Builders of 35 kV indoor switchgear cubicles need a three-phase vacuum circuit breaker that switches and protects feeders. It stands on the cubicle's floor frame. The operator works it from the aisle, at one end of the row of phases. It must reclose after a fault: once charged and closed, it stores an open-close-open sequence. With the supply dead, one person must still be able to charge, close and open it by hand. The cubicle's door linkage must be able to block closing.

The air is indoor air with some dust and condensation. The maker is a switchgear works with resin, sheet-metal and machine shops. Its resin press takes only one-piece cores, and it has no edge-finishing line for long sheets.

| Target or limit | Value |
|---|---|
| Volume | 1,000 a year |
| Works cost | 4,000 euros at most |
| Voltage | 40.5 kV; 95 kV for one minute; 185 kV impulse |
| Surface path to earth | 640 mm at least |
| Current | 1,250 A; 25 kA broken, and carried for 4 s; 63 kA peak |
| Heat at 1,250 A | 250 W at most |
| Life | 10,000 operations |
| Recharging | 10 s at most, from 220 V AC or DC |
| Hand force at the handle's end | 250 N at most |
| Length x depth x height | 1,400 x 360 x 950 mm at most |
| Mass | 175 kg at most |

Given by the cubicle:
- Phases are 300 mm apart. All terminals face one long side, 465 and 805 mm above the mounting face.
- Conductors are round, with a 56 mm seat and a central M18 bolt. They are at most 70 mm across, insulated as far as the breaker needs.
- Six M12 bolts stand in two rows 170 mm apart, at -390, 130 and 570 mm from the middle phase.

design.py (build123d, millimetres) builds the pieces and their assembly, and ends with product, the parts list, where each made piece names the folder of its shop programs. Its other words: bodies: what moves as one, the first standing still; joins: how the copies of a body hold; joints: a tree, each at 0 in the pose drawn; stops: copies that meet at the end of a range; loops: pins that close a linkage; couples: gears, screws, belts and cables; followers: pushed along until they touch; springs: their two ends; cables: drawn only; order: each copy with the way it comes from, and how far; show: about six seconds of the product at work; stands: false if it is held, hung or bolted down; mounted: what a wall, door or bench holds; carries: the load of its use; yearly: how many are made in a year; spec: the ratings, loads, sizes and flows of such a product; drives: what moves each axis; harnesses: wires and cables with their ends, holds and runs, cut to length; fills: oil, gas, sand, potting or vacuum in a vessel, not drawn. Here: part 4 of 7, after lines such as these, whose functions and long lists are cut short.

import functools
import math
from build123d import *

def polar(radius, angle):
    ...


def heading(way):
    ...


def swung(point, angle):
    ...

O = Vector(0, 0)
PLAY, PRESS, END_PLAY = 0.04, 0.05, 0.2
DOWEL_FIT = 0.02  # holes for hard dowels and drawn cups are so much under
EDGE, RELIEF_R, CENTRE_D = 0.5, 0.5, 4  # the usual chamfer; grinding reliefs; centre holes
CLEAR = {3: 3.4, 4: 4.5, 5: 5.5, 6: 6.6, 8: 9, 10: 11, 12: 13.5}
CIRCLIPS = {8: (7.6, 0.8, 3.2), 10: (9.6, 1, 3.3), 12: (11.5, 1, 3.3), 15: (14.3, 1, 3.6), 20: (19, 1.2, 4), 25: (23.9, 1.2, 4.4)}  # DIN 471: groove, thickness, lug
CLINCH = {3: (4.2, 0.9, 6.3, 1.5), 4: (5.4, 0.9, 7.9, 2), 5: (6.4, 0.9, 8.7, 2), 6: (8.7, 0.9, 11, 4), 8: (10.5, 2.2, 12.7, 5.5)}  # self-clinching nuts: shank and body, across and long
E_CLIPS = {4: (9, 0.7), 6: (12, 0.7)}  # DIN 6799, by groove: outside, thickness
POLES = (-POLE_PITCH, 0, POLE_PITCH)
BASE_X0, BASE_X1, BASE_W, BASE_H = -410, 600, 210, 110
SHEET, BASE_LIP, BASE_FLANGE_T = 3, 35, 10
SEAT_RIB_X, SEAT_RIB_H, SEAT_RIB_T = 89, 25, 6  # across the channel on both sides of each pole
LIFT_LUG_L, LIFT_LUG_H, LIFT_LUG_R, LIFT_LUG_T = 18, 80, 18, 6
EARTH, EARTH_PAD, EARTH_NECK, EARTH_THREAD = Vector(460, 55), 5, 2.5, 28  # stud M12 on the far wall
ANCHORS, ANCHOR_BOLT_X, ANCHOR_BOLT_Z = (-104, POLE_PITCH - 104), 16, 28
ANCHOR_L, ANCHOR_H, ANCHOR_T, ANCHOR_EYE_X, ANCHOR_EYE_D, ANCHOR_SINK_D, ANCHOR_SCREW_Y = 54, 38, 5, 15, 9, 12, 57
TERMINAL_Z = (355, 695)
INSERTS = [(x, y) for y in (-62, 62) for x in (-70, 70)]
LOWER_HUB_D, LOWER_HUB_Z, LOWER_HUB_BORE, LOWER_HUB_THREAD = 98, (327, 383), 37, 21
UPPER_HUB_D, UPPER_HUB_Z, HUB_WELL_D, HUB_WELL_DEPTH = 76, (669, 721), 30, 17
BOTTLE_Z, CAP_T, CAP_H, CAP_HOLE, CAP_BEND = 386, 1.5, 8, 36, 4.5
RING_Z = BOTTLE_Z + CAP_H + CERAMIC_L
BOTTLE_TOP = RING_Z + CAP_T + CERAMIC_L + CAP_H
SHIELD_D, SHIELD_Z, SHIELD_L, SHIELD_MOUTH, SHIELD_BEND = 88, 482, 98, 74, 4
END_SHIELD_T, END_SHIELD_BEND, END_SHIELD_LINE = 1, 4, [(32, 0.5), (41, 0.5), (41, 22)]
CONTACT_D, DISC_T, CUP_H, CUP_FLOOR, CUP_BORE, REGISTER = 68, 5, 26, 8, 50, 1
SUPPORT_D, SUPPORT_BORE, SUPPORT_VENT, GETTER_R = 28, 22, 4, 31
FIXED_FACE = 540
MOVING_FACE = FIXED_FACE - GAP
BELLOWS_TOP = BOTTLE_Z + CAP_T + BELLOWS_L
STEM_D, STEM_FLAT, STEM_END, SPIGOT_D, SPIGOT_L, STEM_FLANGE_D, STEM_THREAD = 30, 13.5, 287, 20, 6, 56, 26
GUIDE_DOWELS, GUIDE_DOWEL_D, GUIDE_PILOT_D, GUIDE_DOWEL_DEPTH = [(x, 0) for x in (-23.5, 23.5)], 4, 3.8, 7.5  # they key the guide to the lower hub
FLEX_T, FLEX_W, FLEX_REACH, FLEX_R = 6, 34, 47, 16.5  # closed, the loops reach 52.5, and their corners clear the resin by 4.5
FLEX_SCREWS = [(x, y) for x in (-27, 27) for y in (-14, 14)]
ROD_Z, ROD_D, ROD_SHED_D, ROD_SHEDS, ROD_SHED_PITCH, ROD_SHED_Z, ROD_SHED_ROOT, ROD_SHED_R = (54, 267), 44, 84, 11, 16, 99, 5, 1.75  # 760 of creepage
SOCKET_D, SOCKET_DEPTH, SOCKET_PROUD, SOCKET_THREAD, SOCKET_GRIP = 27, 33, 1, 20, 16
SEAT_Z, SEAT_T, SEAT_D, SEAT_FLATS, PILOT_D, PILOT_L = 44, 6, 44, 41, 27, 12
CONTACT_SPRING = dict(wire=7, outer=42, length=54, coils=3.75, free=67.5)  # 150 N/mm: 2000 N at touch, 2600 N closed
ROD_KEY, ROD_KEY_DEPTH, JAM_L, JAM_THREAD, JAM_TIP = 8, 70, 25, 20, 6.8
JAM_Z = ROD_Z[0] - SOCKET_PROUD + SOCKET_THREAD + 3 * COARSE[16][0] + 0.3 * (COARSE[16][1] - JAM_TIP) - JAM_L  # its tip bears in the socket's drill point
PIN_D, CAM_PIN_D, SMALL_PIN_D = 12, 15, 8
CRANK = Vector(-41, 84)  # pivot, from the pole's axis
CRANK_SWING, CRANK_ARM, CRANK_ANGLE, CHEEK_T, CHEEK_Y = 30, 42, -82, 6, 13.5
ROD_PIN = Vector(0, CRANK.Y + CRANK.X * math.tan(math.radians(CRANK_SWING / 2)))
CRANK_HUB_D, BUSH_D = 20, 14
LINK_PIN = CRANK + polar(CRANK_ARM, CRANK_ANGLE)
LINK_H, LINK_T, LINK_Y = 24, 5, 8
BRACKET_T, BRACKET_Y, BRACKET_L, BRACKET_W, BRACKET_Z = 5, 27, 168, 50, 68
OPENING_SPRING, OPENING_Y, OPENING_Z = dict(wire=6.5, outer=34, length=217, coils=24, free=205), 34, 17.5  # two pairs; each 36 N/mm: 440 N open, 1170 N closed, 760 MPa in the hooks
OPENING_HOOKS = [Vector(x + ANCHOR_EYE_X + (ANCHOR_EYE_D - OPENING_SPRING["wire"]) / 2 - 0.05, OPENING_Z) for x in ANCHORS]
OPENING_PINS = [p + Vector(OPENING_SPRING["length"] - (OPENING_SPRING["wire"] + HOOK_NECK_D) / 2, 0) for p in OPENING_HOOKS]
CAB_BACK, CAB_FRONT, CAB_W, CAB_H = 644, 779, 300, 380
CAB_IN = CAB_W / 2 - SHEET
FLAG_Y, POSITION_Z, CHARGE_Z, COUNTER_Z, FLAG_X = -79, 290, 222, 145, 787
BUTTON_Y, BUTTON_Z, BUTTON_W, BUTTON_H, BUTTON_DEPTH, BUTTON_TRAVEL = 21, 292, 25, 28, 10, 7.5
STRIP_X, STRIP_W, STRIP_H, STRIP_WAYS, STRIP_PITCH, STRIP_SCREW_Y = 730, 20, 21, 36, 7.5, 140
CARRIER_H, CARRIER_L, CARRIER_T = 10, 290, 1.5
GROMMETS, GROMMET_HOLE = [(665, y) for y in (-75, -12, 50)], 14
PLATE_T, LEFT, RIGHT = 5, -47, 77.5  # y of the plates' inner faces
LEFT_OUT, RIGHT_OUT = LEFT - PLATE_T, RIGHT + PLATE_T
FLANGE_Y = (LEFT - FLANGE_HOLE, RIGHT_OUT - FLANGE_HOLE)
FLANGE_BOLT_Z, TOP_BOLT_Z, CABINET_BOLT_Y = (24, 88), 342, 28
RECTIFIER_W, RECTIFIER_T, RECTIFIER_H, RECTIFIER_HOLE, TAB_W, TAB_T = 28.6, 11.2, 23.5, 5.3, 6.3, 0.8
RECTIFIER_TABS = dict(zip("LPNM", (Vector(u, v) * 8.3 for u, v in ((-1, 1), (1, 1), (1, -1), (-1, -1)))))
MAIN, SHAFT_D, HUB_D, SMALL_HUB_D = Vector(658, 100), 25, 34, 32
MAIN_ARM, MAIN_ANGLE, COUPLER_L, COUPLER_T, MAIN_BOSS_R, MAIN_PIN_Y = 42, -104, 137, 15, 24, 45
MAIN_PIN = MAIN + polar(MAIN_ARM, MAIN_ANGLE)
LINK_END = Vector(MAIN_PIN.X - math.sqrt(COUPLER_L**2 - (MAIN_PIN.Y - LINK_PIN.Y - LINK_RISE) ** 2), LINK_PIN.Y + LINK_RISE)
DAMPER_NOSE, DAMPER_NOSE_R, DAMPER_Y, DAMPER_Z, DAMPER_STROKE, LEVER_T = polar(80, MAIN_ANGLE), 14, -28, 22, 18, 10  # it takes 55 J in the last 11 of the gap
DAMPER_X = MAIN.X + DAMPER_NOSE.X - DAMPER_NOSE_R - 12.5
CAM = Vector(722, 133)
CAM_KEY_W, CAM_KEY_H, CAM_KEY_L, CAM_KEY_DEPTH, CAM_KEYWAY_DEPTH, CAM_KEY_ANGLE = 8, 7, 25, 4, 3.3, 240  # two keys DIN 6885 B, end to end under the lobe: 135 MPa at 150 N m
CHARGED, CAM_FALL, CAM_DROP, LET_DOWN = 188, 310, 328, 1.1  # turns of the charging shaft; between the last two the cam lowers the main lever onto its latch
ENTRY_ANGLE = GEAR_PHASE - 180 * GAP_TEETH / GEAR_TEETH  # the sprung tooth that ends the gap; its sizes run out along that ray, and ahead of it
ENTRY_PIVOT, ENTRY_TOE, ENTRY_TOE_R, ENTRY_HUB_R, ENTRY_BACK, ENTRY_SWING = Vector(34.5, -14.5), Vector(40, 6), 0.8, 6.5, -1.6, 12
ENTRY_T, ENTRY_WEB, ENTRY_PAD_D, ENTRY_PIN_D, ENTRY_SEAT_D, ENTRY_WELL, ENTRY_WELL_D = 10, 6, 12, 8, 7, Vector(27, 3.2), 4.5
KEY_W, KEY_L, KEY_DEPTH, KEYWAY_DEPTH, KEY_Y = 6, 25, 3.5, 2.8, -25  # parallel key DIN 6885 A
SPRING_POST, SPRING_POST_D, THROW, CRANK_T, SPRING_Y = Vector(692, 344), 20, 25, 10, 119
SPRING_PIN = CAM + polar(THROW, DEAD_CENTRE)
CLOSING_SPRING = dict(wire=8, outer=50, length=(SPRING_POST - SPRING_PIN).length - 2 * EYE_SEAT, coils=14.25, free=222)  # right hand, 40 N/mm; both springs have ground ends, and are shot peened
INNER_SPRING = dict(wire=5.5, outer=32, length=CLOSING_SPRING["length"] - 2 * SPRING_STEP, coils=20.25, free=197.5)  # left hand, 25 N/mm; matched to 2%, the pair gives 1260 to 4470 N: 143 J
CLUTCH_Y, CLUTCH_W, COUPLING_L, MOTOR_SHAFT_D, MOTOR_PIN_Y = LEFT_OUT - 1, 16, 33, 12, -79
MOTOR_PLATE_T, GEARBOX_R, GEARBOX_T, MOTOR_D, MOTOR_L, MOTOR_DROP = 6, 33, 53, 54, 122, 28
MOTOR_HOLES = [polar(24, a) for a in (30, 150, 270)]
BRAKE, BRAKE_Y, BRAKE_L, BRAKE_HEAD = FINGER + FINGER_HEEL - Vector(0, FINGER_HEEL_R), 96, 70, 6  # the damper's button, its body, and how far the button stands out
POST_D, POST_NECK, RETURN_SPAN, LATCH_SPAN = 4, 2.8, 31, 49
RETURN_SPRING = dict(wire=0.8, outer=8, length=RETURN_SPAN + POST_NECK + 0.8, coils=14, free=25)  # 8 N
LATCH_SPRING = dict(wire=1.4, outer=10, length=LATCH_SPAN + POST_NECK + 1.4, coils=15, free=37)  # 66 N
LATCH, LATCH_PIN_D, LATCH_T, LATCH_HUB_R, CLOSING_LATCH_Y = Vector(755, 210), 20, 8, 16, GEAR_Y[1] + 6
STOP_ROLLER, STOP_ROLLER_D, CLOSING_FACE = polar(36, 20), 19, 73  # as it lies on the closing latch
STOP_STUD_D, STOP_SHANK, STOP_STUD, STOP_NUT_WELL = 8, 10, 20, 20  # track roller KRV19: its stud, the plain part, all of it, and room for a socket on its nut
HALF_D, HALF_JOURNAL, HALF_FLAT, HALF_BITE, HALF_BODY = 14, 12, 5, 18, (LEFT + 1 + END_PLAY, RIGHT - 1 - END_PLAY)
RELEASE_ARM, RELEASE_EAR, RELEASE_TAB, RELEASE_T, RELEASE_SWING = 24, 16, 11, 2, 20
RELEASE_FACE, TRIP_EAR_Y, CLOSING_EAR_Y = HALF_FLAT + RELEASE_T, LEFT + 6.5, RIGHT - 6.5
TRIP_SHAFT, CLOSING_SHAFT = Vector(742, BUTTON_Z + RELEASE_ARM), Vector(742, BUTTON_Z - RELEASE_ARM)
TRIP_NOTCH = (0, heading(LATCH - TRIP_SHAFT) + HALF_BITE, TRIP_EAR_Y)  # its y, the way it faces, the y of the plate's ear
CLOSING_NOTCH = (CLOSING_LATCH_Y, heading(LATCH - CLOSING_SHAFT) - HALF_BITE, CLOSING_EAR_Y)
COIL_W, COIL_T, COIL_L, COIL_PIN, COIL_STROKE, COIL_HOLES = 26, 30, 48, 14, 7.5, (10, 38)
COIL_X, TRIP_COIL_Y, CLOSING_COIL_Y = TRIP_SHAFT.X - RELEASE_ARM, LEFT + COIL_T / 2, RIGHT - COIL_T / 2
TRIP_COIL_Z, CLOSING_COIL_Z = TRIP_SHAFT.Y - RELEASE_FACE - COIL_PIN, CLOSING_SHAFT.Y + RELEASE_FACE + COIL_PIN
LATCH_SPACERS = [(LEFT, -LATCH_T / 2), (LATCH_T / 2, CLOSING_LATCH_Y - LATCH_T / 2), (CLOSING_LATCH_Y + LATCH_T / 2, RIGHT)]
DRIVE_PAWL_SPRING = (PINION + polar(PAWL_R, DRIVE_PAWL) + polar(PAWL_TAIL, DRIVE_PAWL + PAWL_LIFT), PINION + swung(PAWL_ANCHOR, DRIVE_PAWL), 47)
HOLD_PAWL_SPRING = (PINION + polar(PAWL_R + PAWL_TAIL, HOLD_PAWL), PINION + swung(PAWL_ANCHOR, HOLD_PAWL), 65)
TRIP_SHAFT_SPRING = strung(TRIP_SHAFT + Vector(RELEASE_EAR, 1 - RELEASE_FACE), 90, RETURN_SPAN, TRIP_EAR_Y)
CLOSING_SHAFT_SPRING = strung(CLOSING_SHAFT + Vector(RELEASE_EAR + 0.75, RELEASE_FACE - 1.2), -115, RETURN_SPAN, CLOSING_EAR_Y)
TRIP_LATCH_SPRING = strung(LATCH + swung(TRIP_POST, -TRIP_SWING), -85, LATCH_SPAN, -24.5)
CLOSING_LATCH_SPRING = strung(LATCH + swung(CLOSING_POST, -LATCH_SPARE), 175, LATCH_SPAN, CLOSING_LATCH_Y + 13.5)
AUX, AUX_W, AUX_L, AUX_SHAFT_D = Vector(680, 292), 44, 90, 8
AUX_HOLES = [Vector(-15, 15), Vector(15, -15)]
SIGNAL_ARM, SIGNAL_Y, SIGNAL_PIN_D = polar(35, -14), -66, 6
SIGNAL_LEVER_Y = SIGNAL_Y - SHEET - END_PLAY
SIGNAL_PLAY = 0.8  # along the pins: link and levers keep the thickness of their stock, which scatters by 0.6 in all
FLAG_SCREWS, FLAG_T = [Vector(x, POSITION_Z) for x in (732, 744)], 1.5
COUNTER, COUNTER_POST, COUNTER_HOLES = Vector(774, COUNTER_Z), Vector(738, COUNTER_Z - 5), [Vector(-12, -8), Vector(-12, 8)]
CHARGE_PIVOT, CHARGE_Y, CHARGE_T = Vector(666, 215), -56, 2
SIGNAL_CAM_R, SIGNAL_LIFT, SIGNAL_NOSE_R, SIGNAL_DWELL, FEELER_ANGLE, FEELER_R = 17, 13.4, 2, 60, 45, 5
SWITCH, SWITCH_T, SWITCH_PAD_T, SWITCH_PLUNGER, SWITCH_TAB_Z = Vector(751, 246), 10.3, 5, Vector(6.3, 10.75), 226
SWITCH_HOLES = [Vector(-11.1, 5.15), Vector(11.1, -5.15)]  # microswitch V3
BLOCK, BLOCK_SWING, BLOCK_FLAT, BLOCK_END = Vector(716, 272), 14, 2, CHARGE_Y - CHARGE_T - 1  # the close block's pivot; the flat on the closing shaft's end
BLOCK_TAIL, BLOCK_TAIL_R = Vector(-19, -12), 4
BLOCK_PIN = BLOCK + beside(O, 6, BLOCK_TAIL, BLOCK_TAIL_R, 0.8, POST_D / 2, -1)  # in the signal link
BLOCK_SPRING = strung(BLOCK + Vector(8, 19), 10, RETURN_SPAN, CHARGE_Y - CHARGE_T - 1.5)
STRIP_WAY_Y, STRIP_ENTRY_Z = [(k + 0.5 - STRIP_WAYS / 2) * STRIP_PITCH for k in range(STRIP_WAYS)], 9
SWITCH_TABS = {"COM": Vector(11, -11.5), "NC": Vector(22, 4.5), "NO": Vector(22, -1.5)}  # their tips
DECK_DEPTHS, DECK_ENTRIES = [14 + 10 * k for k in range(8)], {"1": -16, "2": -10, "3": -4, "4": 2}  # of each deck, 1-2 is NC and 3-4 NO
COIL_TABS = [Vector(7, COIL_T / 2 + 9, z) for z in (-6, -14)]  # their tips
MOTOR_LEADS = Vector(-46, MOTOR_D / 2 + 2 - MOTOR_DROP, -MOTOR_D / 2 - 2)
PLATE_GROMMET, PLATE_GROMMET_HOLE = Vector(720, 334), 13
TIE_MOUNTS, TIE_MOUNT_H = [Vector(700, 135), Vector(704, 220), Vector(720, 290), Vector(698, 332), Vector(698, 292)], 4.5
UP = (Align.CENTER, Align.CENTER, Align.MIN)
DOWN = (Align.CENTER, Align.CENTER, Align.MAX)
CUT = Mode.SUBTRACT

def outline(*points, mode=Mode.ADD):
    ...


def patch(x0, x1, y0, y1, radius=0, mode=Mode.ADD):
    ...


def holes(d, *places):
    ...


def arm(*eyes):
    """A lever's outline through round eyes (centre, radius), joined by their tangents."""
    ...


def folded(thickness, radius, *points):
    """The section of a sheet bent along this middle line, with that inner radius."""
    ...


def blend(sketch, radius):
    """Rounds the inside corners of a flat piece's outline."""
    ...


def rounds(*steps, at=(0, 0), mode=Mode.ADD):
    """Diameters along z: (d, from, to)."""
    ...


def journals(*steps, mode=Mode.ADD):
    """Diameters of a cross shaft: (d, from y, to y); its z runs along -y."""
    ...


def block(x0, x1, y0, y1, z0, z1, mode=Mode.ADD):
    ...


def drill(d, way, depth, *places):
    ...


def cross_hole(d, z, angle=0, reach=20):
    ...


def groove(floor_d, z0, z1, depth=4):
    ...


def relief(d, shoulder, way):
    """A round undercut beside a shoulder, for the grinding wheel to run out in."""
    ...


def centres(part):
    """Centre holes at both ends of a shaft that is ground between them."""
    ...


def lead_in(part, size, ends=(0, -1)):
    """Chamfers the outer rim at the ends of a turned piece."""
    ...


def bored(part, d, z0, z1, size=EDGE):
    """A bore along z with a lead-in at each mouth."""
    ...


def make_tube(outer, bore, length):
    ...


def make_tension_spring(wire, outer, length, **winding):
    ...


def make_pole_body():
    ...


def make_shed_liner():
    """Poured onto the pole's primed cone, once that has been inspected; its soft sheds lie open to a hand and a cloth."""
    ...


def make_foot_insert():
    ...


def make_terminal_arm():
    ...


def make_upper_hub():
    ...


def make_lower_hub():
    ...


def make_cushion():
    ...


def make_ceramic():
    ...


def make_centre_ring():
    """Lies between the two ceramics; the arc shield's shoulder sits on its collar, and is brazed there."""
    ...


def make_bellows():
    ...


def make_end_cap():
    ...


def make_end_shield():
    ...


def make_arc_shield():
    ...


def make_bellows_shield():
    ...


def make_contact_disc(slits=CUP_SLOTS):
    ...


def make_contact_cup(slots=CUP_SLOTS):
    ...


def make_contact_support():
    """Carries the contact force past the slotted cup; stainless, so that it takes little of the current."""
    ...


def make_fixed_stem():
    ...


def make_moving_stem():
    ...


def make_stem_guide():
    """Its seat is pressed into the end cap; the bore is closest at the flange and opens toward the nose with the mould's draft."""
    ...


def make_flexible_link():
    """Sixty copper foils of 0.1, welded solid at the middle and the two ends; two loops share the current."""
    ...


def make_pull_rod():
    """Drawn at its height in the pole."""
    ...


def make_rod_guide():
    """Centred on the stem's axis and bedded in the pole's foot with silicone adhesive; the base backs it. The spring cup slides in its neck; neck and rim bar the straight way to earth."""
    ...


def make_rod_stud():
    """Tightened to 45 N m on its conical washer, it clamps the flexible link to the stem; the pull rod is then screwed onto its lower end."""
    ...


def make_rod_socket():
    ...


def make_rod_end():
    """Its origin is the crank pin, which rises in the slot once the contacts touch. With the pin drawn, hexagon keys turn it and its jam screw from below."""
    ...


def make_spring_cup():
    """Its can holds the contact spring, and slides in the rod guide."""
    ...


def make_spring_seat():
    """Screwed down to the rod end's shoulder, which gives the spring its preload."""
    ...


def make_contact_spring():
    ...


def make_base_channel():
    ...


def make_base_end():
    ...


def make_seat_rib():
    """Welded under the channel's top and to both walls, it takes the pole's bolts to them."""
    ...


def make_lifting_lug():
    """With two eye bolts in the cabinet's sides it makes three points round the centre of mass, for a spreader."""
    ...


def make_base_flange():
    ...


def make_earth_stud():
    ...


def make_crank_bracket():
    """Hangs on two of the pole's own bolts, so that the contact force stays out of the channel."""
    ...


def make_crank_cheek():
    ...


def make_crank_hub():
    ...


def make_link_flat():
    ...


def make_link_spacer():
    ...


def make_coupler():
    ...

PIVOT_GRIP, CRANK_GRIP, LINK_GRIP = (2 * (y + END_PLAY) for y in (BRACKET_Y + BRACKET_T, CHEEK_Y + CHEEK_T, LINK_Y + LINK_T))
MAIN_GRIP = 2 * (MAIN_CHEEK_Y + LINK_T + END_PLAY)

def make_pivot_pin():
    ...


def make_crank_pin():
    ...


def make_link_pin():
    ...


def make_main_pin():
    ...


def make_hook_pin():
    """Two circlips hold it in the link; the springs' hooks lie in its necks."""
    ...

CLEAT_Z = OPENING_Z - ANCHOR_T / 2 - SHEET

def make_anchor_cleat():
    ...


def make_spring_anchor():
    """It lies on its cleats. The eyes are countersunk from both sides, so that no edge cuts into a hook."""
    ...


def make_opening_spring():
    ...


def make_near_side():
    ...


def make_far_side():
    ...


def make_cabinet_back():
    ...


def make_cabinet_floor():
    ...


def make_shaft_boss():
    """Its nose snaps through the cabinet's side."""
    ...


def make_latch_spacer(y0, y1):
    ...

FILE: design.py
def make_near_spacer():
    return make_latch_spacer(*LATCH_SPACERS[0])


def make_middle_spacer():
    return make_latch_spacer(*LATCH_SPACERS[1])


def make_far_spacer():
    return make_latch_spacer(*LATCH_SPACERS[2])


def release_screws(ear_y):
    return [math.copysign(y, ear_y) for y in (BUTTON_Y, abs(ear_y) - 4.5)]


def release_flat(ear_y):
    return [math.copysign(y, -ear_y) for y in (BUTTON_Y - 8, abs(ear_y) + 4.5)]


def make_round_shaft(end=LEFT_OUT - 1):
    with BuildPart() as shaft:
        journals((HALF_JOURNAL - PLAY, end, RIGHT_OUT + 1), (HALF_D, *HALF_BODY))
        lead_in(shaft, 0.6)
        centres(shaft)
        relief(HALF_JOURNAL, -HALF_BODY[0], 1)
        relief(HALF_JOURNAL, -HALF_BODY[1], -1)
    return shaft.part


def make_half_shaft(latch_y, open_side, ear_y, end=LEFT_OUT - 1):
    """Milled to its centre where the latch's tail passes, and flat under its release plate."""
    side, turned = math.copysign(1, ear_y), make_round_shaft(end)
    with BuildPart() as shaft:
        add(turned)
        with Locations(Location((0, 0, -latch_y), (0, 0, open_side))):
            Box(HALF_D, 2 * HALF_D, LATCH_T + 2, align=(Align.MIN, Align.CENTER, Align.CENTER), mode=CUT)
        block(-HALF_D, HALF_D, side * HALF_FLAT, side * HALF_D, *release_flat(ear_y), mode=CUT)
        for y in release_screws(ear_y):
            cross_hole(4, -y, 90)
    return shaft.part


def make_trip_shaft():
    return make_half_shaft(*TRIP_NOTCH)


def make_closing_shaft():
    """Its near end has a flat for the close block."""
    notched = make_half_shaft(*CLOSING_NOTCH, BLOCK_END)
    with BuildPart() as shaft:
        add(notched)
        block(-HALF_D, -BLOCK_FLAT, -HALF_D, HALF_D, 2 - LEFT_OUT, -BLOCK_END, mode=CUT)
    return shaft.part


def make_close_block():
    """The signal link holds it up only while the breaker is open; else its nose drops behind the closing shaft's flat."""
    shaft = CLOSING_SHAFT - BLOCK
    nose, lip = shaft.X - BLOCK_FLAT - END_PLAY, shaft.Y + (HALF_JOURNAL - PLAY) / 2
    with BuildPart() as lever:
        with BuildSketch() as flat:
            outline(*[swung(p, BLOCK_SWING) for p in ((0, -3), (nose, -3), (nose, lip), (shaft.X + 3, lip), (shaft.X + 3, lip + 3), (0, lip + 3))])
            arm((BLOCK_TAIL, BLOCK_TAIL_R), (O, 6), (BLOCK_SPRING[0] - BLOCK, BLOCK_TAIL_R))
            holes(6, O)
            holes(POST_D, BLOCK_SPRING[0] - BLOCK)
        extrude(amount=CHARGE_T)
    return lever.part


def make_release_plate(ear_y):
    """The coil strikes its flat, the button its tab; the return spring hangs in its ear."""
    middle, tab, back = HALF_FLAT + RELEASE_T / 2, RELEASE_TAB - RELEASE_T / 2, -RELEASE_ARM - 2.5
    with BuildPart() as plate:
        with BuildSketch(Plane.XZ.offset(-BUTTON_Y)):
            folded(RELEASE_T, 1.5 * RELEASE_T, (back, middle), (tab, middle), (tab, RELEASE_ARM + 5))
        extrude(amount=7, both=True)
        with BuildSketch(Plane.XY.offset(HALF_FLAT)):
            patch(back, 5, BUTTON_Y, ear_y + 4, 2)
            patch(0, RELEASE_EAR + 1.5, ear_y - 4, ear_y + 4, 2)
            holes(4, (RELEASE_EAR - 3.5, ear_y))
        extrude(amount=RELEASE_T)
        drill(CLEAR[4], (0, 0, 1), RELEASE_FACE, *[(0, y) for y in release_screws(ear_y)])
    return plate.part


def make_trip_plate():
    return make_release_plate(-TRIP_EAR_Y)


def make_closing_plate():
    return make_release_plate(CLOSING_EAR_Y)


def make_return_spring():
    return make_tension_spring(**RETURN_SPRING)


def make_latch_spring():
    return make_tension_spring(**LATCH_SPRING)


def make_signal_cam():
    """Its lobe lifts the charge flag onto the limit switches as the spring passes dead centre, and holds it there until the auxiliary switch has broken the closing coil's current."""
    crest, start = SIGNAL_CAM_R + SIGNAL_LIFT, FEELER_ANGLE + 1 - CHARGED
    with BuildPart() as cam:
        with BuildSketch():
            with BuildLine():
                dwell = CenterArc(O, crest, start - SIGNAL_DWELL, SIGNAL_DWELL)
                Polyline(dwell @ 1, O, dwell @ 0)
            make_face()
            for angle in (start, start - SIGNAL_DWELL):
                arm((O, SIGNAL_CAM_R), (polar(crest - SIGNAL_NOSE_R, angle), SIGNAL_NOSE_R))
            holes(SHAFT_D, O)
        extrude(amount=LEVER_T)
        cross_hole(4, LEVER_T / 2, FEELER_ANGLE + 90, crest)
    return cam.part


def make_charge_flag():
    feeler = CAM + polar(SIGNAL_CAM_R + FEELER_R, FEELER_ANGLE) - CHARGE_PIVOT
    face, top = FLAG_X - 1 - CHARGE_PIVOT.X, CHARGE_Z + 9 - CHARGE_PIVOT.Y
    tab = Vector(SWITCH.X - SWITCH_PLUNGER.X + 1, SWITCH_TAB_Z) - CHARGE_PIVOT
    middle = CHARGE_T / 2
    with BuildPart() as flag:
        with BuildSketch() as flat:
            arm((O, 6), (Vector(face - 12, 0), 6))
            arm((feeler, FEELER_R), (Vector(feeler.X + 14, -2), FEELER_R))
            patch(face - 14, face - 5, top - 34, top)
            blend(flat, 2)
            holes(6, O)
        extrude(amount=CHARGE_T)
        with BuildSketch(Plane.XZ.offset(-top)):
            folded(CHARGE_T, CHARGE_T, (face - 5, middle), (face - middle, middle), (face - middle, CHARGE_Y - FLAG_Y + 14))
        extrude(amount=34)
        with BuildSketch(Plane.YZ.offset(tab.X)):
            folded(CHARGE_T, CHARGE_T, (0, middle), (tab.Y - middle, middle), (tab.Y - middle, 31))
        extrude(amount=7, both=True)
    return flag.part


def make_flag_stud():
    clip = CHARGE_Y - CHARGE_T - 0.1
    with BuildPart() as stud:
        journals((6 + PRESS, LEFT_OUT, LEFT), (12, CHARGE_Y + 0.1, LEFT_OUT), (6 - 2 * PLAY, clip - 2.5, LEFT_OUT))
        lead_in(stud, 0.4)
        groove(4, -clip, E_CLIPS[4][1] + 0.05 - clip)
    return stud.part


def make_switch_pad():
    with BuildPart() as pad:
        with BuildSketch():
            RectangleRounded(32, 18, 3)
            holes(3.6, *SWITCH_HOLES)
        extrude(amount=SWITCH_PAD_T)
    return pad.part


def make_signal_lever(bore, boss_r, pin_d):
    eye = Vector(SIGNAL_ARM.length, 0)
    with BuildPart() as lever:
        with BuildSketch():
            arm((O, boss_r), (eye, 7))
            holes(bore, O)
            holes(SIGNAL_PIN_D, eye)
        extrude(amount=LEVER_T)
        cross_hole(pin_d, LEVER_T / 2, 90)
    return lever.part


def make_shaft_lever():
    return make_signal_lever(SHAFT_D, 17, 4)


def make_switch_lever():
    return make_signal_lever(AUX_SHAFT_D, 10, 3)


def make_signal_link():
    """Rises with the main shaft: it turns the auxiliary switch, carries the position flag and trips the counter."""
    low, high = MAIN + SIGNAL_ARM, AUX + SIGNAL_ARM
    with BuildPart() as link:
        with BuildSketch(Plane.XY.shift_origin(-low)) as flat:
            arm((low, 7), (Vector(low.X, high.Y - 25), 7), (high, 7), (FLAG_SCREWS[0], 7), (FLAG_SCREWS[1], 7))
            arm((Vector(low.X, COUNTER_POST.Y), 6), (COUNTER_POST, 6))
            blend(flat, 3)
            holes(SIGNAL_PIN_D, low, high)
            holes(3, *FLAG_SCREWS)
            holes(4 - DOWEL_FIT, COUNTER_POST, BLOCK_PIN)
        extrude(amount=SHEET)
    return link.part


SIGNAL_GRIP = SHEET + LEVER_T + SIGNAL_PLAY


def make_signal_pin():
    with BuildPart() as pin:
        rounds((10, 0, 2), (SIGNAL_PIN_D - PLAY, -SIGNAL_GRIP - 2.5, 0))
        lead_in(pin, 0.4)
        groove(4, -SIGNAL_GRIP, -SIGNAL_GRIP - E_CLIPS[4][1] - 0.05)
    return pin.part


def make_position_flag():
    face, middle = FLAG_X - FLAG_SCREWS[0].X - FLAG_T / 2, FLAG_T / 2
    with BuildPart() as flag:
        with BuildSketch(Plane.XZ.offset(-9)):
            folded(FLAG_T, FLAG_T, (-6, middle), (face, middle), (face, 25))
        extrude(amount=34)
        with BuildSketch():
            patch(-20, face - 10, -40, -7, 2)
            with Locations(*[p - FLAG_SCREWS[0] for p in FLAG_SCREWS]):
                Circle(CLEAR[3] / 2)
        extrude(amount=FLAG_T, mode=CUT)
    return flag.part

# ---------------------------------------------------------------- bought parts

HEXAGONS = {3: (5.5, 2, 2.4), 4: (7, 2.8, 3.2), 5: (8, 3.5, 4.7), 6: (10, 4, 5.2), 8: (13, 5.3, 6.8), 12: (18, 7.5, 10.8), 20: (30, 12.5, 10)}  # flats, head, nut (M20: thin)
WASHERS = {3: (7, 3.2, 0.5), 5: (10, 5.3, 1), 8: (21, 8.4, 4), 12: (24, 13, 2.5)}
CONICAL_WASHERS = {8: (18, 8.4, 2), 12: (29, 13, 3)}  # DIN 6796, drawn pressed flat
SERRATED_WASHERS = {6: (11, 6.4, 0.7), 8: (15, 8.4, 0.8)}  # DIN 6798 A, drawn pressed flat
ROLLER_WASHER = (16, 8.4, 1.6)


def hexagon(d, height):
    flats = HEXAGONS[d][0]
    with BuildPart(mode=Mode.PRIVATE) as head:
        rounds((flats / math.cos(math.pi / 6) + 0.02, 0, height))
        lead_in(head, 0.07 * flats)
        with BuildSketch():
            RegularPolygon(flats / 2, 6, major_radius=False)
        extrude(amount=height, mode=Mode.INTERSECT)
    add(head.part)


def make_bolt(d, length):
    with BuildPart() as bolt:
        hexagon(d, HEXAGONS[d][1])
        rounds((d, -length, 0))
    return bolt.part


def make_nut(d):
    with BuildPart() as nut:
        hexagon(d, HEXAGONS[d][2])
        Hole(d / 2)
    return nut.part


def make_clinch_nut(d):
    shank_d, shank_l, body_d, body_l = CLINCH[d]
    with BuildPart() as nut:
        rounds((shank_d, -shank_l, 0), (body_d, 0, body_l))
        Hole(d / 2)
    return nut.part


def make_screw(d, length, head="cap"):
    across, high = {"cap": (1.5 * d + (d < 10), d), "button": (1.9 * d, 0.55 * d), "pan": (1.9 * d, 0.8 * d), "countersunk": (2.24 * d, 0)}[head]
    with BuildPart() as screw:
        rounds((d, -length, 0))
        if high:
            rounds((across, 0, high))
            fillet(screw.edges().sort_by(Axis.Z)[-1], (0.1 if head == "cap" else 0.8 if head == "button" else 0.5) * high)
        else:
            Cone(d / 2, across / 2, (across - d) / 2, align=DOWN)
        with BuildSketch(Plane.XY.offset(high)):
            RegularPolygon(0.4 * d, 6)
        extrude(amount=-0.45 * d, mode=CUT)
    return screw.part


def make_jam_screw():
    with BuildPart() as screw:
        rounds((8, -JAM_L, 0))
        lead_in(screw, (8 - JAM_TIP) / 2, ends=[0])
        with BuildSketch():
            RegularPolygon(2, 6, major_radius=False)
        extrude(amount=-8, mode=CUT)
    return screw.part


def make_circlip(d):
    floor_d, thickness, lug = CIRCLIPS[d]
    with BuildPart() as ring:
        with BuildSketch():
            with Locations((0, 0.4)):
                Circle(floor_d / 2 + 0.45 * lug)
            patch(-4.5, 4.5, -floor_d / 2 - 0.8 * lug, 0, 1.5)
            holes(floor_d, O)
            patch(-1, 1, -d, 0, mode=CUT)
            holes(1.4, *[(x, -floor_d / 2 - 0.25 * lug) for x in (-2.8, 2.8)])
        extrude(amount=thickness)
    return ring.part


def make_e_clip(floor_d):
    outside, thickness = E_CLIPS[floor_d]
    with BuildPart() as clip:
        with BuildSketch():
            Circle(outside / 2)
            holes(floor_d, O)
            patch(0, outside, -0.42 * floor_d, 0.42 * floor_d, mode=CUT)
        extrude(amount=thickness)
    return clip.part


def make_spring_pin(d, length):
    with BuildPart() as pin:
        Cylinder(d / 2, length)
        lead_in(pin, 0.1 * d)
        Hole(0.3 * d)
        block(-0.06 * d, 0.06 * d, 0, d, -length, length, mode=CUT)
    return pin.part


def make_dowel(d, length):
    with BuildPart() as dowel:
        rounds((d, 0, length))
        lead_in(dowel, 0.1 * d)
    return dowel.part


def make_key():
    with BuildPart() as key:
        with BuildSketch():
            SlotOverall(KEY_L, KEY_W)
        extrude(amount=KEY_W)
    return key.part


def make_cam_key():
    with BuildPart() as key:
        Box(CAM_KEY_W, CAM_KEY_L, CAM_KEY_H, align=(Align.CENTER, Align.MIN, Align.MIN))
    return key.part


def make_necked_pin(length):
    """Its origin is the neck that takes the spring's hook."""
    with BuildPart() as pin:
        rounds((POST_D, -2.5, length - 2.5))
        lead_in(pin, 0.4)
        groove(POST_NECK, -0.8, 0.8)
    return pin.part


def make_cup_plug():
    """Its closed face lies on z = 0."""
    with BuildPart() as plug:
        rounds((HUB_WELL_D + 3 * PRESS, -8, 0))
        rounds((HUB_WELL_D - 2, -8, -1), mode=CUT)
    return plug.part


def make_getter():
    with BuildPart() as getter:
        Box(6, 24, 0.5, align=UP)
        Box(5, 14, 1, align=UP)
    return getter.part


def make_flanged_bush():
    with BuildPart() as bush:
        rounds((HALF_JOURNAL + 2, -6, 0), (20, 0, 1))
        Hole(HALF_JOURNAL / 2)
    return bush.part


def make_track_roller(outer, bore, width):
    with BuildPart() as roller:
        Cylinder(outer / 2, width - 1)
        lead_in(roller, 0.5)
        Cylinder(0.38 * outer, width)
        Hole(bore / 2)
    return roller.part


def make_stop_roller():
    with BuildPart() as roller:
        rounds((STOP_STUD_D, -STOP_STUD, 0), (15, 0, 0.6), (STOP_ROLLER_D, 0.6, 11.6))
        lead_in(roller, 0.4)
        with BuildSketch(Plane.XY.offset(11.6)):
            RegularPolygon(2, 6, major_radius=False)
        extrude(amount=-3, mode=CUT)
    return roller.part


def make_motor_case():
    """The mounting face lies on z = 0, the output points to -z."""
    with BuildPart() as case:
        rounds((2 * GEARBOX_R, -GEARBOX_T, 0))
        fillet(case.edges().sort_by(Axis.Z)[0], 5)
        with Locations(Location((0, -MOTOR_DROP, -MOTOR_D / 2 - 2), (0, -90, 0))):
            rounds((28, -26, 36), (MOTOR_D, 36, MOTOR_L - 4), (20, 36, MOTOR_L))  # worm housing, magnet can, rear bearing
        with Locations(MOTOR_LEADS):
            Box(8, 12, 5, align=(Align.CENTER, Align.MAX, Align.CENTER))  # the leads' outlet
        rounds((MOTOR_SHAFT_D + 0.1, -GEARBOX_T, -20), mode=CUT)
        drill(6, (0, 0, -1), 12, *MOTOR_HOLES)
    return case.part


MOTOR_Y = MOTOR_PLATE_T - CAB_IN


def make_motor_shaft():
    with BuildPart() as shaft:
        rounds((MOTOR_SHAFT_D, -GEARBOX_T - 16, -20.2))
        cross_hole(4, MOTOR_Y - MOTOR_PIN_Y)
    return shaft.part


def make_damper_body():
    with BuildPart() as body:
        rounds((17, -88, 0), (20, -80, -3))
        rounds((6.5, -35, 0), mode=CUT)
    return body.part


def make_damper_rod():
    """Pressed in by its working stroke."""
    with BuildPart() as rod:
        rounds((6.3, -30.5, 5.5), (15, 5.5, 12.5))
        lead_in(rod, 2, ends=[-1])
    return rod.part


def make_closing_damper_body():
    with BuildPart() as body:
        rounds((17, -BRAKE_L, 0), (20, 6 - BRAKE_L, -3))
        rounds((6.5, -30, 0), mode=CUT)
    return body.part


def make_closing_damper_rod():
    """Pressed in by 12 of its stroke."""
    with BuildPart() as rod:
        rounds((6.3, -26.5, BRAKE_HEAD), (12, BRAKE_HEAD - 3, BRAKE_HEAD))
        lead_in(rod, EDGE, ends=[-1])
    return rod.part


def make_coil_case():
    with BuildPart() as case:
        Box(COIL_W, COIL_T, COIL_L, align=DOWN)
        fillet(case.edges().filter_by(Axis.Z), 2)
        for x, y, z in COIL_TABS:  # tabs 4.8 x 0.5
            block(x - 3.5, x + 3.5, 0, y - 7, z - 3, z + 3)
            block(x - 2.4, x + 2.4, 0, y, z - 0.25, z + 0.25)
        rounds((6.1, -COIL_L, 0), mode=CUT)
        drill(4, (0, 1, 0), 7, *[(0, -COIL_T / 2, -h) for h in COIL_HOLES])
    return case.part


def make_coil_plunger():
    tail = -COIL_L - COIL_STROKE
    with BuildPart() as plunger:
        rounds((6, tail, COIL_PIN), (10, 0, 1.5), (10, tail - 2, tail))
        fillet(plunger.edges().sort_by(Axis.Z)[-1], 2.5)
    return plunger.part


def make_auxiliary_case():
    with BuildPart() as case:
        Box(AUX_W, AUX_W, 8, align=DOWN)
        rounds((AUX_W - 10, -AUX_L, 0))
        with Locations(*[(0, 0, -depth) for depth in DECK_DEPTHS]):  # eight decks, each one NO and one NC
            Box(AUX_W - 6, AUX_W, 8)
        drill(3.5, (0, -1, 0), 6, *[(x, AUX_W / 2, -depth) for depth in DECK_DEPTHS for x in DECK_ENTRIES.values()])
        rounds((AUX_SHAFT_D + 0.1, -20, 0), mode=CUT)
        drill(4, (0, 0, -1), 7, *AUX_HOLES)
    return case.part


def make_auxiliary_shaft():
    with BuildPart() as shaft:
        rounds((AUX_SHAFT_D, -19.8, LEFT - SIGNAL_LEVER_Y + LEVER_T))
        cross_hole(3, LEFT - SIGNAL_LEVER_Y + LEVER_T / 2, heading(SIGNAL_ARM) + 90)
    return shaft.part


def make_limit_switch():
    with BuildPart() as body:
        with BuildSketch():
            RectangleRounded(27.8, 15.9, 1)
            holes(3.1, *SWITCH_HOLES)
        extrude(amount=SWITCH_T)
        drill(3.4, (0, 1, 0), 8, (SWITCH_PLUNGER.X, 2.55, SWITCH_T / 2))
        with BuildSketch(Plane.XY.offset(SWITCH_T / 2)):  # tabs 4.8 x 0.5
            for x, y, _ in SWITCH_TABS.values():
                patch(x - 9, x, y - 0.25, y + 0.25)
                patch(x - 9, x - 8.5, y, 0)
        extrude(amount=2.4, both=True)
    return body.part


def make_limit_plunger():
    with BuildPart() as plunger:
        with Locations(Location(SWITCH_PLUNGER + Vector(0, 0, SWITCH_T / 2), (90, 0, 0))):
            Cylinder(1.6, 6, align=UP)
        fillet(plunger.edges().group_by(Axis.Y)[-1], 1)
    return plunger.part


COUNTER_SIDE = LEFT_OUT - FLAG_Y + 13


def make_counter_case():
    """Its two feet stand on z = 0, its wheels show toward +x."""
    with BuildPart() as case:
        block(-16, 15, -12, 12, COUNTER_SIDE - 26, COUNTER_SIDE)
        fillet(case.edges().filter_by(Axis.Z), 2)
        block(14, 15, -3.5, 3.5, COUNTER_SIDE - 23, COUNTER_SIDE - 3, mode=CUT)
        for place in COUNTER_HOLES:
            rounds((7, 0, COUNTER_SIDE - 26), at=place)
            rounds((CLEAR[3], 0, COUNTER_SIDE), (6, 35.5, COUNTER_SIDE), at=place, mode=CUT)
        rounds((4.1, COUNTER_SIDE - 12, COUNTER_SIDE), mode=CUT)
    return case.part


def make_counter_lever():
    with BuildPart() as lever:
        with BuildSketch(Plane.XY.offset(COUNTER_SIDE + END_PLAY)):
            arm((O, 3), (Vector(-44, 0), 3))
        extrude(amount=1.5)
        rounds((4, COUNTER_SIDE - 11.8, COUNTER_SIDE + 1))
    return lever.part


def make_rectifier():
    with BuildPart() as bridge:
        with BuildSketch():
            RectangleRounded(RECTIFIER_W, RECTIFIER_W, 2)
            holes(RECTIFIER_HOLE, O)
        extrude(amount=RECTIFIER_T)
        with Locations(*RECTIFIER_TABS.values()):  # tabs DIN 46244
            Box(TAB_W, TAB_T, RECTIFIER_H, align=UP)
        chamfer(bridge.edges().filter_by(Axis.Y).group_by(Axis.Z)[-1], 1)
    return bridge.part


def make_terminal_strip():
    length = STRIP_WAYS * STRIP_PITCH
    with BuildPart() as strip:
        Box(STRIP_W, length + 2, STRIP_H, align=UP)
        chamfer(strip.edges().filter_by(Axis.Y).group_by(Axis.Z)[-1], 3)
        Box(STRIP_W - 6, CARRIER_L - 2, 5, align=UP)
        drill(CLEAR[3], (0, 0, 1), 5, (0, -STRIP_SCREW_Y), (0, STRIP_SCREW_Y))
        with Locations(*[(s * STRIP_W / 2, y, STRIP_ENTRY_Z) for y in STRIP_WAY_Y for s in (-1, 1)]):
            Box(14, 5, 5.5, mode=CUT)  # wire entries
        with Locations(*[(s * 4, y, STRIP_H) for y in STRIP_WAY_Y for s in (-1, 1)]):
            Cylinder(2, 6, mode=CUT)  # screw wells
    return strip.part


def make_cable_clip():
    with BuildPart() as clip:
        with BuildSketch(Plane.YZ):
            patch(-6, 17, 0, 1.5)
            with Locations((17, 5.5)):
                Circle(5.5)
            holes(8, (17, 5.5))
        extrude(amount=5, both=True)
        drill(CLEAR[5], (0, 0, 1), 1.5, O)
    return clip.part


def make_grommet():
    with BuildPart() as grommet:
        rounds((GROMMET_HOLE + 4, -SHEET - 2, 2))
        fillet(grommet.edges().filter_by(GeomType.CIRCLE), 1)
        groove(GROMMET_HOLE, -SHEET, 0)
        Hole(GROMMET_HOLE / 2 - 2)
    return grommet.part


def make_plate_grommet():
    with BuildPart() as grommet:
        rounds((PLATE_GROMMET_HOLE + 4, 0, 1.5), (PLATE_GROMMET_HOLE + 4 * PRESS, -PLATE_T - 1, 0))
        lead_in(grommet, EDGE)
        bored(grommet, PLATE_GROMMET_HOLE - 3, -PLATE_T - 1, 1.5)
    return grommet.part


def make_tie_mount():
    with BuildPart() as mount:
        Box(19, 19, 1.5, align=UP)
        fillet(mount.edges().filter_by(Axis.Z), 2)
        Box(6, 9, TIE_MOUNT_H, align=UP)
        block(-5, 5, -2.2, 2.2, 1.5, 3.2, mode=CUT)
    return mount.part


def make_press_stud(length):
    with BuildPart() as stud:
        rounds((5, 0, length))
        lead_in(stud, 0.6, ends=[-1])
    return stud.part


# ---------------------------------------------------------------- places


def near(at, y, turn=0):
    """A piece at a place of the side view, its z toward the viewer."""
    return Location((at.X, y, at.Y), (90, 0, turn))


def far(at, y, turn=0):
    return Location((at.X, y, at.Y), (-90, 0, -turn))


def front(x, y, z):
    """Its z toward the fascia, its x along y."""
    return Location(Plane((x, y, z), (0, 1, 0), (1, 0, 0)))


def rear(x, y, z):
    return Location(Plane((x, y, z), (0, 1, 0), (-1, 0, 0)))


def across(at, y, angle=0):
    """Its z along that angle of the side view: cross pins and tension springs."""
    return Location((at.X, y, at.Y), (0, 90 - angle, 0))


def poles(z, flip=False, places=((0, 0),)):
    return [Location((x + u, v, BASE_H + z), (180 * flip, 0, 0)) for x in POLES for u, v in places]


def row(at):
    return [at + Vector(x, 0) for x in POLES]


def spring_ends(a, b, y, spring):
    """The ends of a spring that lies midway between two posts."""
    beyond = (b - a).normalized() * ((spring["length"] - (b - a).length) / 2)
    return a - beyond, b + beyond, y


def hooked(a, b, y):
    return across(a, y, heading(b - a))


RETURN_HOOKS = [spring_ends(*s, RETURN_SPRING) for s in (DRIVE_PAWL_SPRING, HOLD_PAWL_SPRING, TRIP_SHAFT_SPRING, CLOSING_SHAFT_SPRING, BLOCK_SPRING)]
LATCH_HOOKS = [spring_ends(*s, LATCH_SPRING) for s in (TRIP_LATCH_SPRING, CLOSING_LATCH_SPRING)]
CLOSING_SEATS, INNER_SEATS = (spring_ends(SPRING_PIN, SPRING_POST, SPRING_Y, s) for s in (CLOSING_SPRING, INNER_SPRING))
ENTRY_AXIS, *ENTRY_SEATS = (CAM + swung(p, ENTRY_ANGLE) for p in (ENTRY_PIVOT, ENTRY_WELL, Vector(ENTRY_TOE.X, ENTRY_WELL.Y)))
OPENING_ENDS = [(p, p + Vector(OPENING_SPRING["length"], 0), s * OPENING_Y) for p in OPENING_HOOKS for s in (-1, 1)]
ANCHOR_BOLTS = [Vector(x + s * ANCHOR_BOLT_X, ANCHOR_BOLT_Z) for x in ANCHORS for s in (-1, 1)]
BOTH = ((near, -1), (far, 1))

if __name__ == "__main__":
    for name, function in list(globals().items()):  # each piece is built once, however many copies it has
        if name.startswith("make_") and function.__module__ == __name__:
            globals()[name] = functools.cache(function)
    coils = [Location((COIL_X, TRIP_COIL_Y, TRIP_COIL_Z)), Location((COIL_X, CLOSING_COIL_Y, CLOSING_COIL_Z), (180, 0, 0))]
    switches = [near(SWITCH, LEFT_OUT - SWITCH_PAD_T - k * SWITCH_T, 180) for k in range(3)]
    under_bracket, base_flange = -SHEET - BRACKET_T, BASE_X1 - BASE_FLANGE_T
    trip_flat, closing_flat = Location((TRIP_SHAFT.X, 0, TRIP_SHAFT.Y), (180, 0, 0)), Location((CLOSING_SHAFT.X, 0, CLOSING_SHAFT.Y))
    under_link = LOWER_HUB_Z[0] - FLEX_T
    assembly = Compound(children=[
        Location() * make_base_channel(),  # Base channel-1
        front(BASE_X0, 0, 0) * make_base_end(),  # Base end-1
        front(base_flange, 0, 0) * make_base_flange(),  # Base flange-1
        *[front(x + s * SEAT_RIB_X - SEAT_RIB_T / 2, 0, BASE_H - SHEET) * make_seat_rib() for x in POLES for s in (-1, 1)],  # Seat rib
        near(Vector(BASE_X0, BASE_H / 2), LIFT_LUG_T / 2, 180) * make_lifting_lug(),  # Lifting lug-1
        far(EARTH, BASE_W / 2) * make_earth_stud(),  # Earth stud-1
        far(EARTH, BASE_W / 2 + EARTH_PAD) * make_tube(*WASHERS[12]),  # Earth washer-1
        far(EARTH, BASE_W / 2 + EARTH_PAD + WASHERS[12][2]) * make_nut(12),  # Earth nut-1

        *[p * make_pole_body() for p in poles(0)],  # Pole body
        *[p * make_shed_liner() for p in poles(0)],  # Shed liner
        *[p * make_foot_insert() for p in poles(0, places=INSERTS)],  # Foot insert
        *[p * Rot(-90, 0, 0) * make_terminal_arm() for z in TERMINAL_Z for p in poles(z)],  # Terminal arm
        *[p * make_lower_hub() for p in poles(LOWER_HUB_Z[0])],  # Lower hub
        *[p * make_upper_hub() for p in poles(UPPER_HUB_Z[0])],  # Upper hub
        *[p * make_tube(*CONICAL_WASHERS[12]) for p in poles(UPPER_HUB_Z[1] - HUB_WELL_DEPTH)],  # Hub washer
        *[p * make_screw(12, 60) for p in poles(UPPER_HUB_Z[1] - HUB_WELL_DEPTH + CONICAL_WASHERS[12][2])],  # Hub screw
        *[p * make_cup_plug() for p in poles(UPPER_HUB_Z[1])],  # Hub plug
        *[p * make_cushion() for p in poles(BOTTLE_Z)],  # Cushion
        *[p * make_ceramic() for p in poles(BOTTLE_Z + CAP_H) + poles(RING_Z + CAP_T)],  # Ceramic
        *[p * make_centre_ring() for p in poles(RING_Z)],  # Centre ring
        *[p * make_end_cap() for p in poles(BOTTLE_Z) + poles(BOTTLE_TOP, True)],  # End cap
        *[p * make_end_shield() for p in poles(BOTTLE_Z + CAP_T) + poles(BOTTLE_TOP - CAP_T, True)],  # End shield
        *[p * make_getter() for p in poles(BOTTLE_TOP - CAP_T - END_SHIELD_T, True, [(GETTER_R, 0)])],  # Getter
        *[p * make_arc_shield() for p in poles(SHIELD_Z)],  # Arc shield
        *[p * make_bellows() for p in poles(BOTTLE_Z + CAP_T)],  # Bellows
        *[p * make_bellows_shield() for p in poles(BELLOWS_TOP)],  # Bellows shield
        *[p * make_contact_disc() for p in poles(MOVING_FACE - DISC_T) + poles(FIXED_FACE + DISC_T, True)],  # Contact disc
        *[p * make_contact_cup() for p in poles(MOVING_FACE - DISC_T - CUP_H) + poles(FIXED_FACE + DISC_T + CUP_H, True)],  # Contact cup
        *[p * make_contact_support() for p in poles(MOVING_FACE - DISC_T - REGISTER, True) + poles(FIXED_FACE + DISC_T + REGISTER)],  # Contact support
        *[p * make_fixed_stem() for p in poles(FIXED_FACE + DISC_T + CUP_H)],  # Fixed stem
        *[p * make_moving_stem() for p in poles(STEM_END)],  # Moving stem
        *[p * make_stem_guide() for p in poles(BOTTLE_Z)],  # Stem guide
        *[p * make_dowel(GUIDE_DOWEL_D, 10) for p in poles(LOWER_HUB_Z[1] - GUIDE_DOWEL_DEPTH, places=GUIDE_DOWELS)],  # Guide dowel
        *[p * make_flexible_link() for p in poles(STEM_END)],  # Flexible link
        *[p * make_tube(*CONICAL_WASHERS[8]) for p in poles(under_link, True, FLEX_SCREWS)],  # Link washer
        *[p * make_screw(8, 25) for p in poles(under_link - CONICAL_WASHERS[8][2], True, FLEX_SCREWS)],  # Link screw
        *[p * make_pull_rod() for p in poles(0)],  # Pull rod
        *[p * make_tube(*CONICAL_WASHERS[12]) for p in poles(STEM_END - FLEX_T, True)],  # Stud washer
        *[p * make_rod_stud() for p in poles(ROD_Z[1] + SOCKET_PROUD)],  # Rod stud
        *[p * make_rod_socket() for p in poles(ROD_Z[0]) + poles(ROD_Z[1], True)],  # Rod socket
        *[p * make_jam_screw() for p in poles(JAM_Z, True)],  # Jam screw
        *[p * make_rod_guide() for p in poles(0)],  # Rod guide
        *[p * make_spring_seat() for p in poles(SEAT_Z)],  # Spring seat
        *[p * make_contact_spring() for p in poles(SEAT_Z - CONTACT_SPRING["length"])],  # Contact spring
        *[p * make_spring_cup() for p in poles(ROD_PIN.Y - BASE_H)],  # Spring cup
        *[p * make_rod_end() for p in poles(ROD_PIN.Y - BASE_H)],  # Rod end

        *[p * Rot(0, 0, turn) * make_crank_bracket() for turn in (180, 0) for p in poles(-SHEET)],  # Crank bracket
        *[p * make_tube(*WASHERS[12]) for p in poles(under_bracket, True, INSERTS)],  # Pole washer
        *[p * make_bolt(12, 30) for p in poles(under_bracket - WASHERS[12][2], True, INSERTS)],  # Pole bolt
        *[near(p, 0) * make_crank_hub() for p in row(CRANK)],  # Crank hub
        *[near(p, y) * make_crank_cheek() for y in (-CHEEK_Y, CHEEK_Y + CHEEK_T) for p in row(CRANK)],  # Crank cheek
        *[side(p, s * 11) * make_tube(BUSH_D, PIN_D, 15) for side, s in BOTH for p in row(CRANK)],  # Crank bush
        *[near(p, -PIVOT_GRIP / 2) * make_pivot_pin() for p in row(CRANK)],  # Pivot pin
        *[far(p, PIVOT_GRIP / 2) * make_circlip(PIN_D) for p in row(CRANK)],  # Pivot circlip
        *[near(p, -CRANK_GRIP / 2) * make_crank_pin() for p in row(ROD_PIN) + row(LINK_PIN)],  # Crank pin
        *[far(p, CRANK_GRIP / 2) * make_circlip(PIN_D) for p in row(ROD_PIN) + row(LINK_PIN)],  # Crank circlip
        *[near(LINK_PIN, y) * make_link_flat() for y in (-LINK_Y, LINK_Y + LINK_T)],  # Link flat
        *[near(p, LINK_Y) * make_link_spacer() for p in row(LINK_PIN)],  # Link spacer
        *[near(p, 0) * make_hook_pin() for p in OPENING_PINS],  # Hook pin
        *[side(p, s * LINK_GRIP / 2) * make_circlip(PIN_D) for side, s in BOTH for p in OPENING_PINS],  # Hook circlip
        far(LINK_END, LINK_GRIP / 2) * make_link_pin(),  # Link pin-1
        near(LINK_END, -LINK_GRIP / 2, 180) * make_circlip(PIN_D),  # Link circlip-1
        near(MAIN_PIN, -MAIN_GRIP / 2) * make_main_pin(),  # Main pin-1
        far(MAIN_PIN, MAIN_GRIP / 2) * make_circlip(PIN_D),  # Link circlip-2
        near(LINK_END, COUPLER_T / 2, heading(MAIN_PIN - LINK_END)) * make_coupler(),  # Coupler-1
        *[near(p, COUPLER_T / 2) * make_tube(BUSH_D, PIN_D, 15) for p in (LINK_END, MAIN_PIN)],  # Coupler bush
        *[Location((x, 0, 0), turn) * make_anchor_cleat() for turn in (180, 0) for x in ANCHORS],  # Anchor cleat
        *[Location((x, 0, OPENING_Z)) * make_spring_anchor() for x in ANCHORS],  # Spring anchor
        *[Location((x, s * ANCHOR_SCREW_Y, CLEAT_Z), (180, 0, 0)) * make_bolt(6, 16) for s in (-1, 1) for x in ANCHORS],  # Cleat bolt
        *[Location((x, s * ANCHOR_SCREW_Y, OPENING_Z + ANCHOR_T / 2)) * make_clinch_nut(6) for s in (-1, 1) for x in ANCHORS],  # Cleat nut
        *[side(p, s * BASE_W / 2) * make_bolt(8, 16) for side, s in BOTH for p in ANCHOR_BOLTS],  # Anchor bolt
        *[side(p, -s * (BASE_W / 2 - 2 * SHEET)) * make_nut(8) for side, s in BOTH for p in ANCHOR_BOLTS],  # Anchor nut
        *[hooked(*ends) * make_opening_spring() for ends in OPENING_ENDS],  # Opening spring
        front(DAMPER_X, DAMPER_Y, DAMPER_Z) * make_damper_body(),  # Damper body-1
        front(DAMPER_X, DAMPER_Y, DAMPER_Z) * make_damper_rod(),  # Damper rod-1
        rear(base_flange, DAMPER_Y, DAMPER_Z) * make_nut(20),  # Damper nut-1

        Location((BASE_X1, 0, 0)) * make_cabinet_back(),  # Cabinet back-1
        Location((BASE_X1, 0, 0)) * make_cabinet_floor(),  # Cabinet floor-1
        near(Vector(BASE_X1, 0), -CAB_IN) * make_near_side(),  # Near side-1
        near(Vector(BASE_X1, 0), CAB_W / 2) * make_far_side(),  # Far side-1
        *[rear(base_flange, y, z) * make_tube(*SERRATED_WASHERS[8]) for y in (*FLANGE_Y, CABINET_BOLT_Y) for z in FLANGE_BOLT_Z],  # Flange washer
        *[front(BASE_X1 + SHEET, CABINET_BOLT_Y, z) * make_tube(*SERRATED_WASHERS[8]) for z in FLANGE_BOLT_Z],  # Flange washer
        *[rear(base_flange - SERRATED_WASHERS[8][2], CABINET_BOLT_Y, z) * make_bolt(8, 25) for z in FLANGE_BOLT_Z],  # Cabinet bolt
        *[front(BASE_X1 + SHEET + SERRATED_WASHERS[8][2], CABINET_BOLT_Y, z) * make_nut(8) for z in FLANGE_BOLT_Z],  # Cabinet nut
        *[rear(base_flange - SERRATED_WASHERS[8][2], y, z) * make_bolt(8, 25) for y in FLANGE_Y for z in FLANGE_BOLT_Z],  # Flange bolt
        *[rear(CAB_BACK, y, TOP_BOLT_Z) * make_bolt(8, 16) for y in FLANGE_Y],  # Back bolt
        *[front(BASE_X1 + SHEET + PLATE_T, y, z) * make_clinch_nut(8) for y in FLANGE_Y for z in FLANGE_BOLT_Z],  # Flange nut
        *[front(CAB_BACK + SHEET + PLATE_T, y, TOP_BOLT_Z) * make_clinch_nut(8) for y in FLANGE_Y],  # Back nut
        *[side(MAIN, s * CAB_W / 2) * make_shaft_boss() for side, s in BOTH],  # Shaft boss
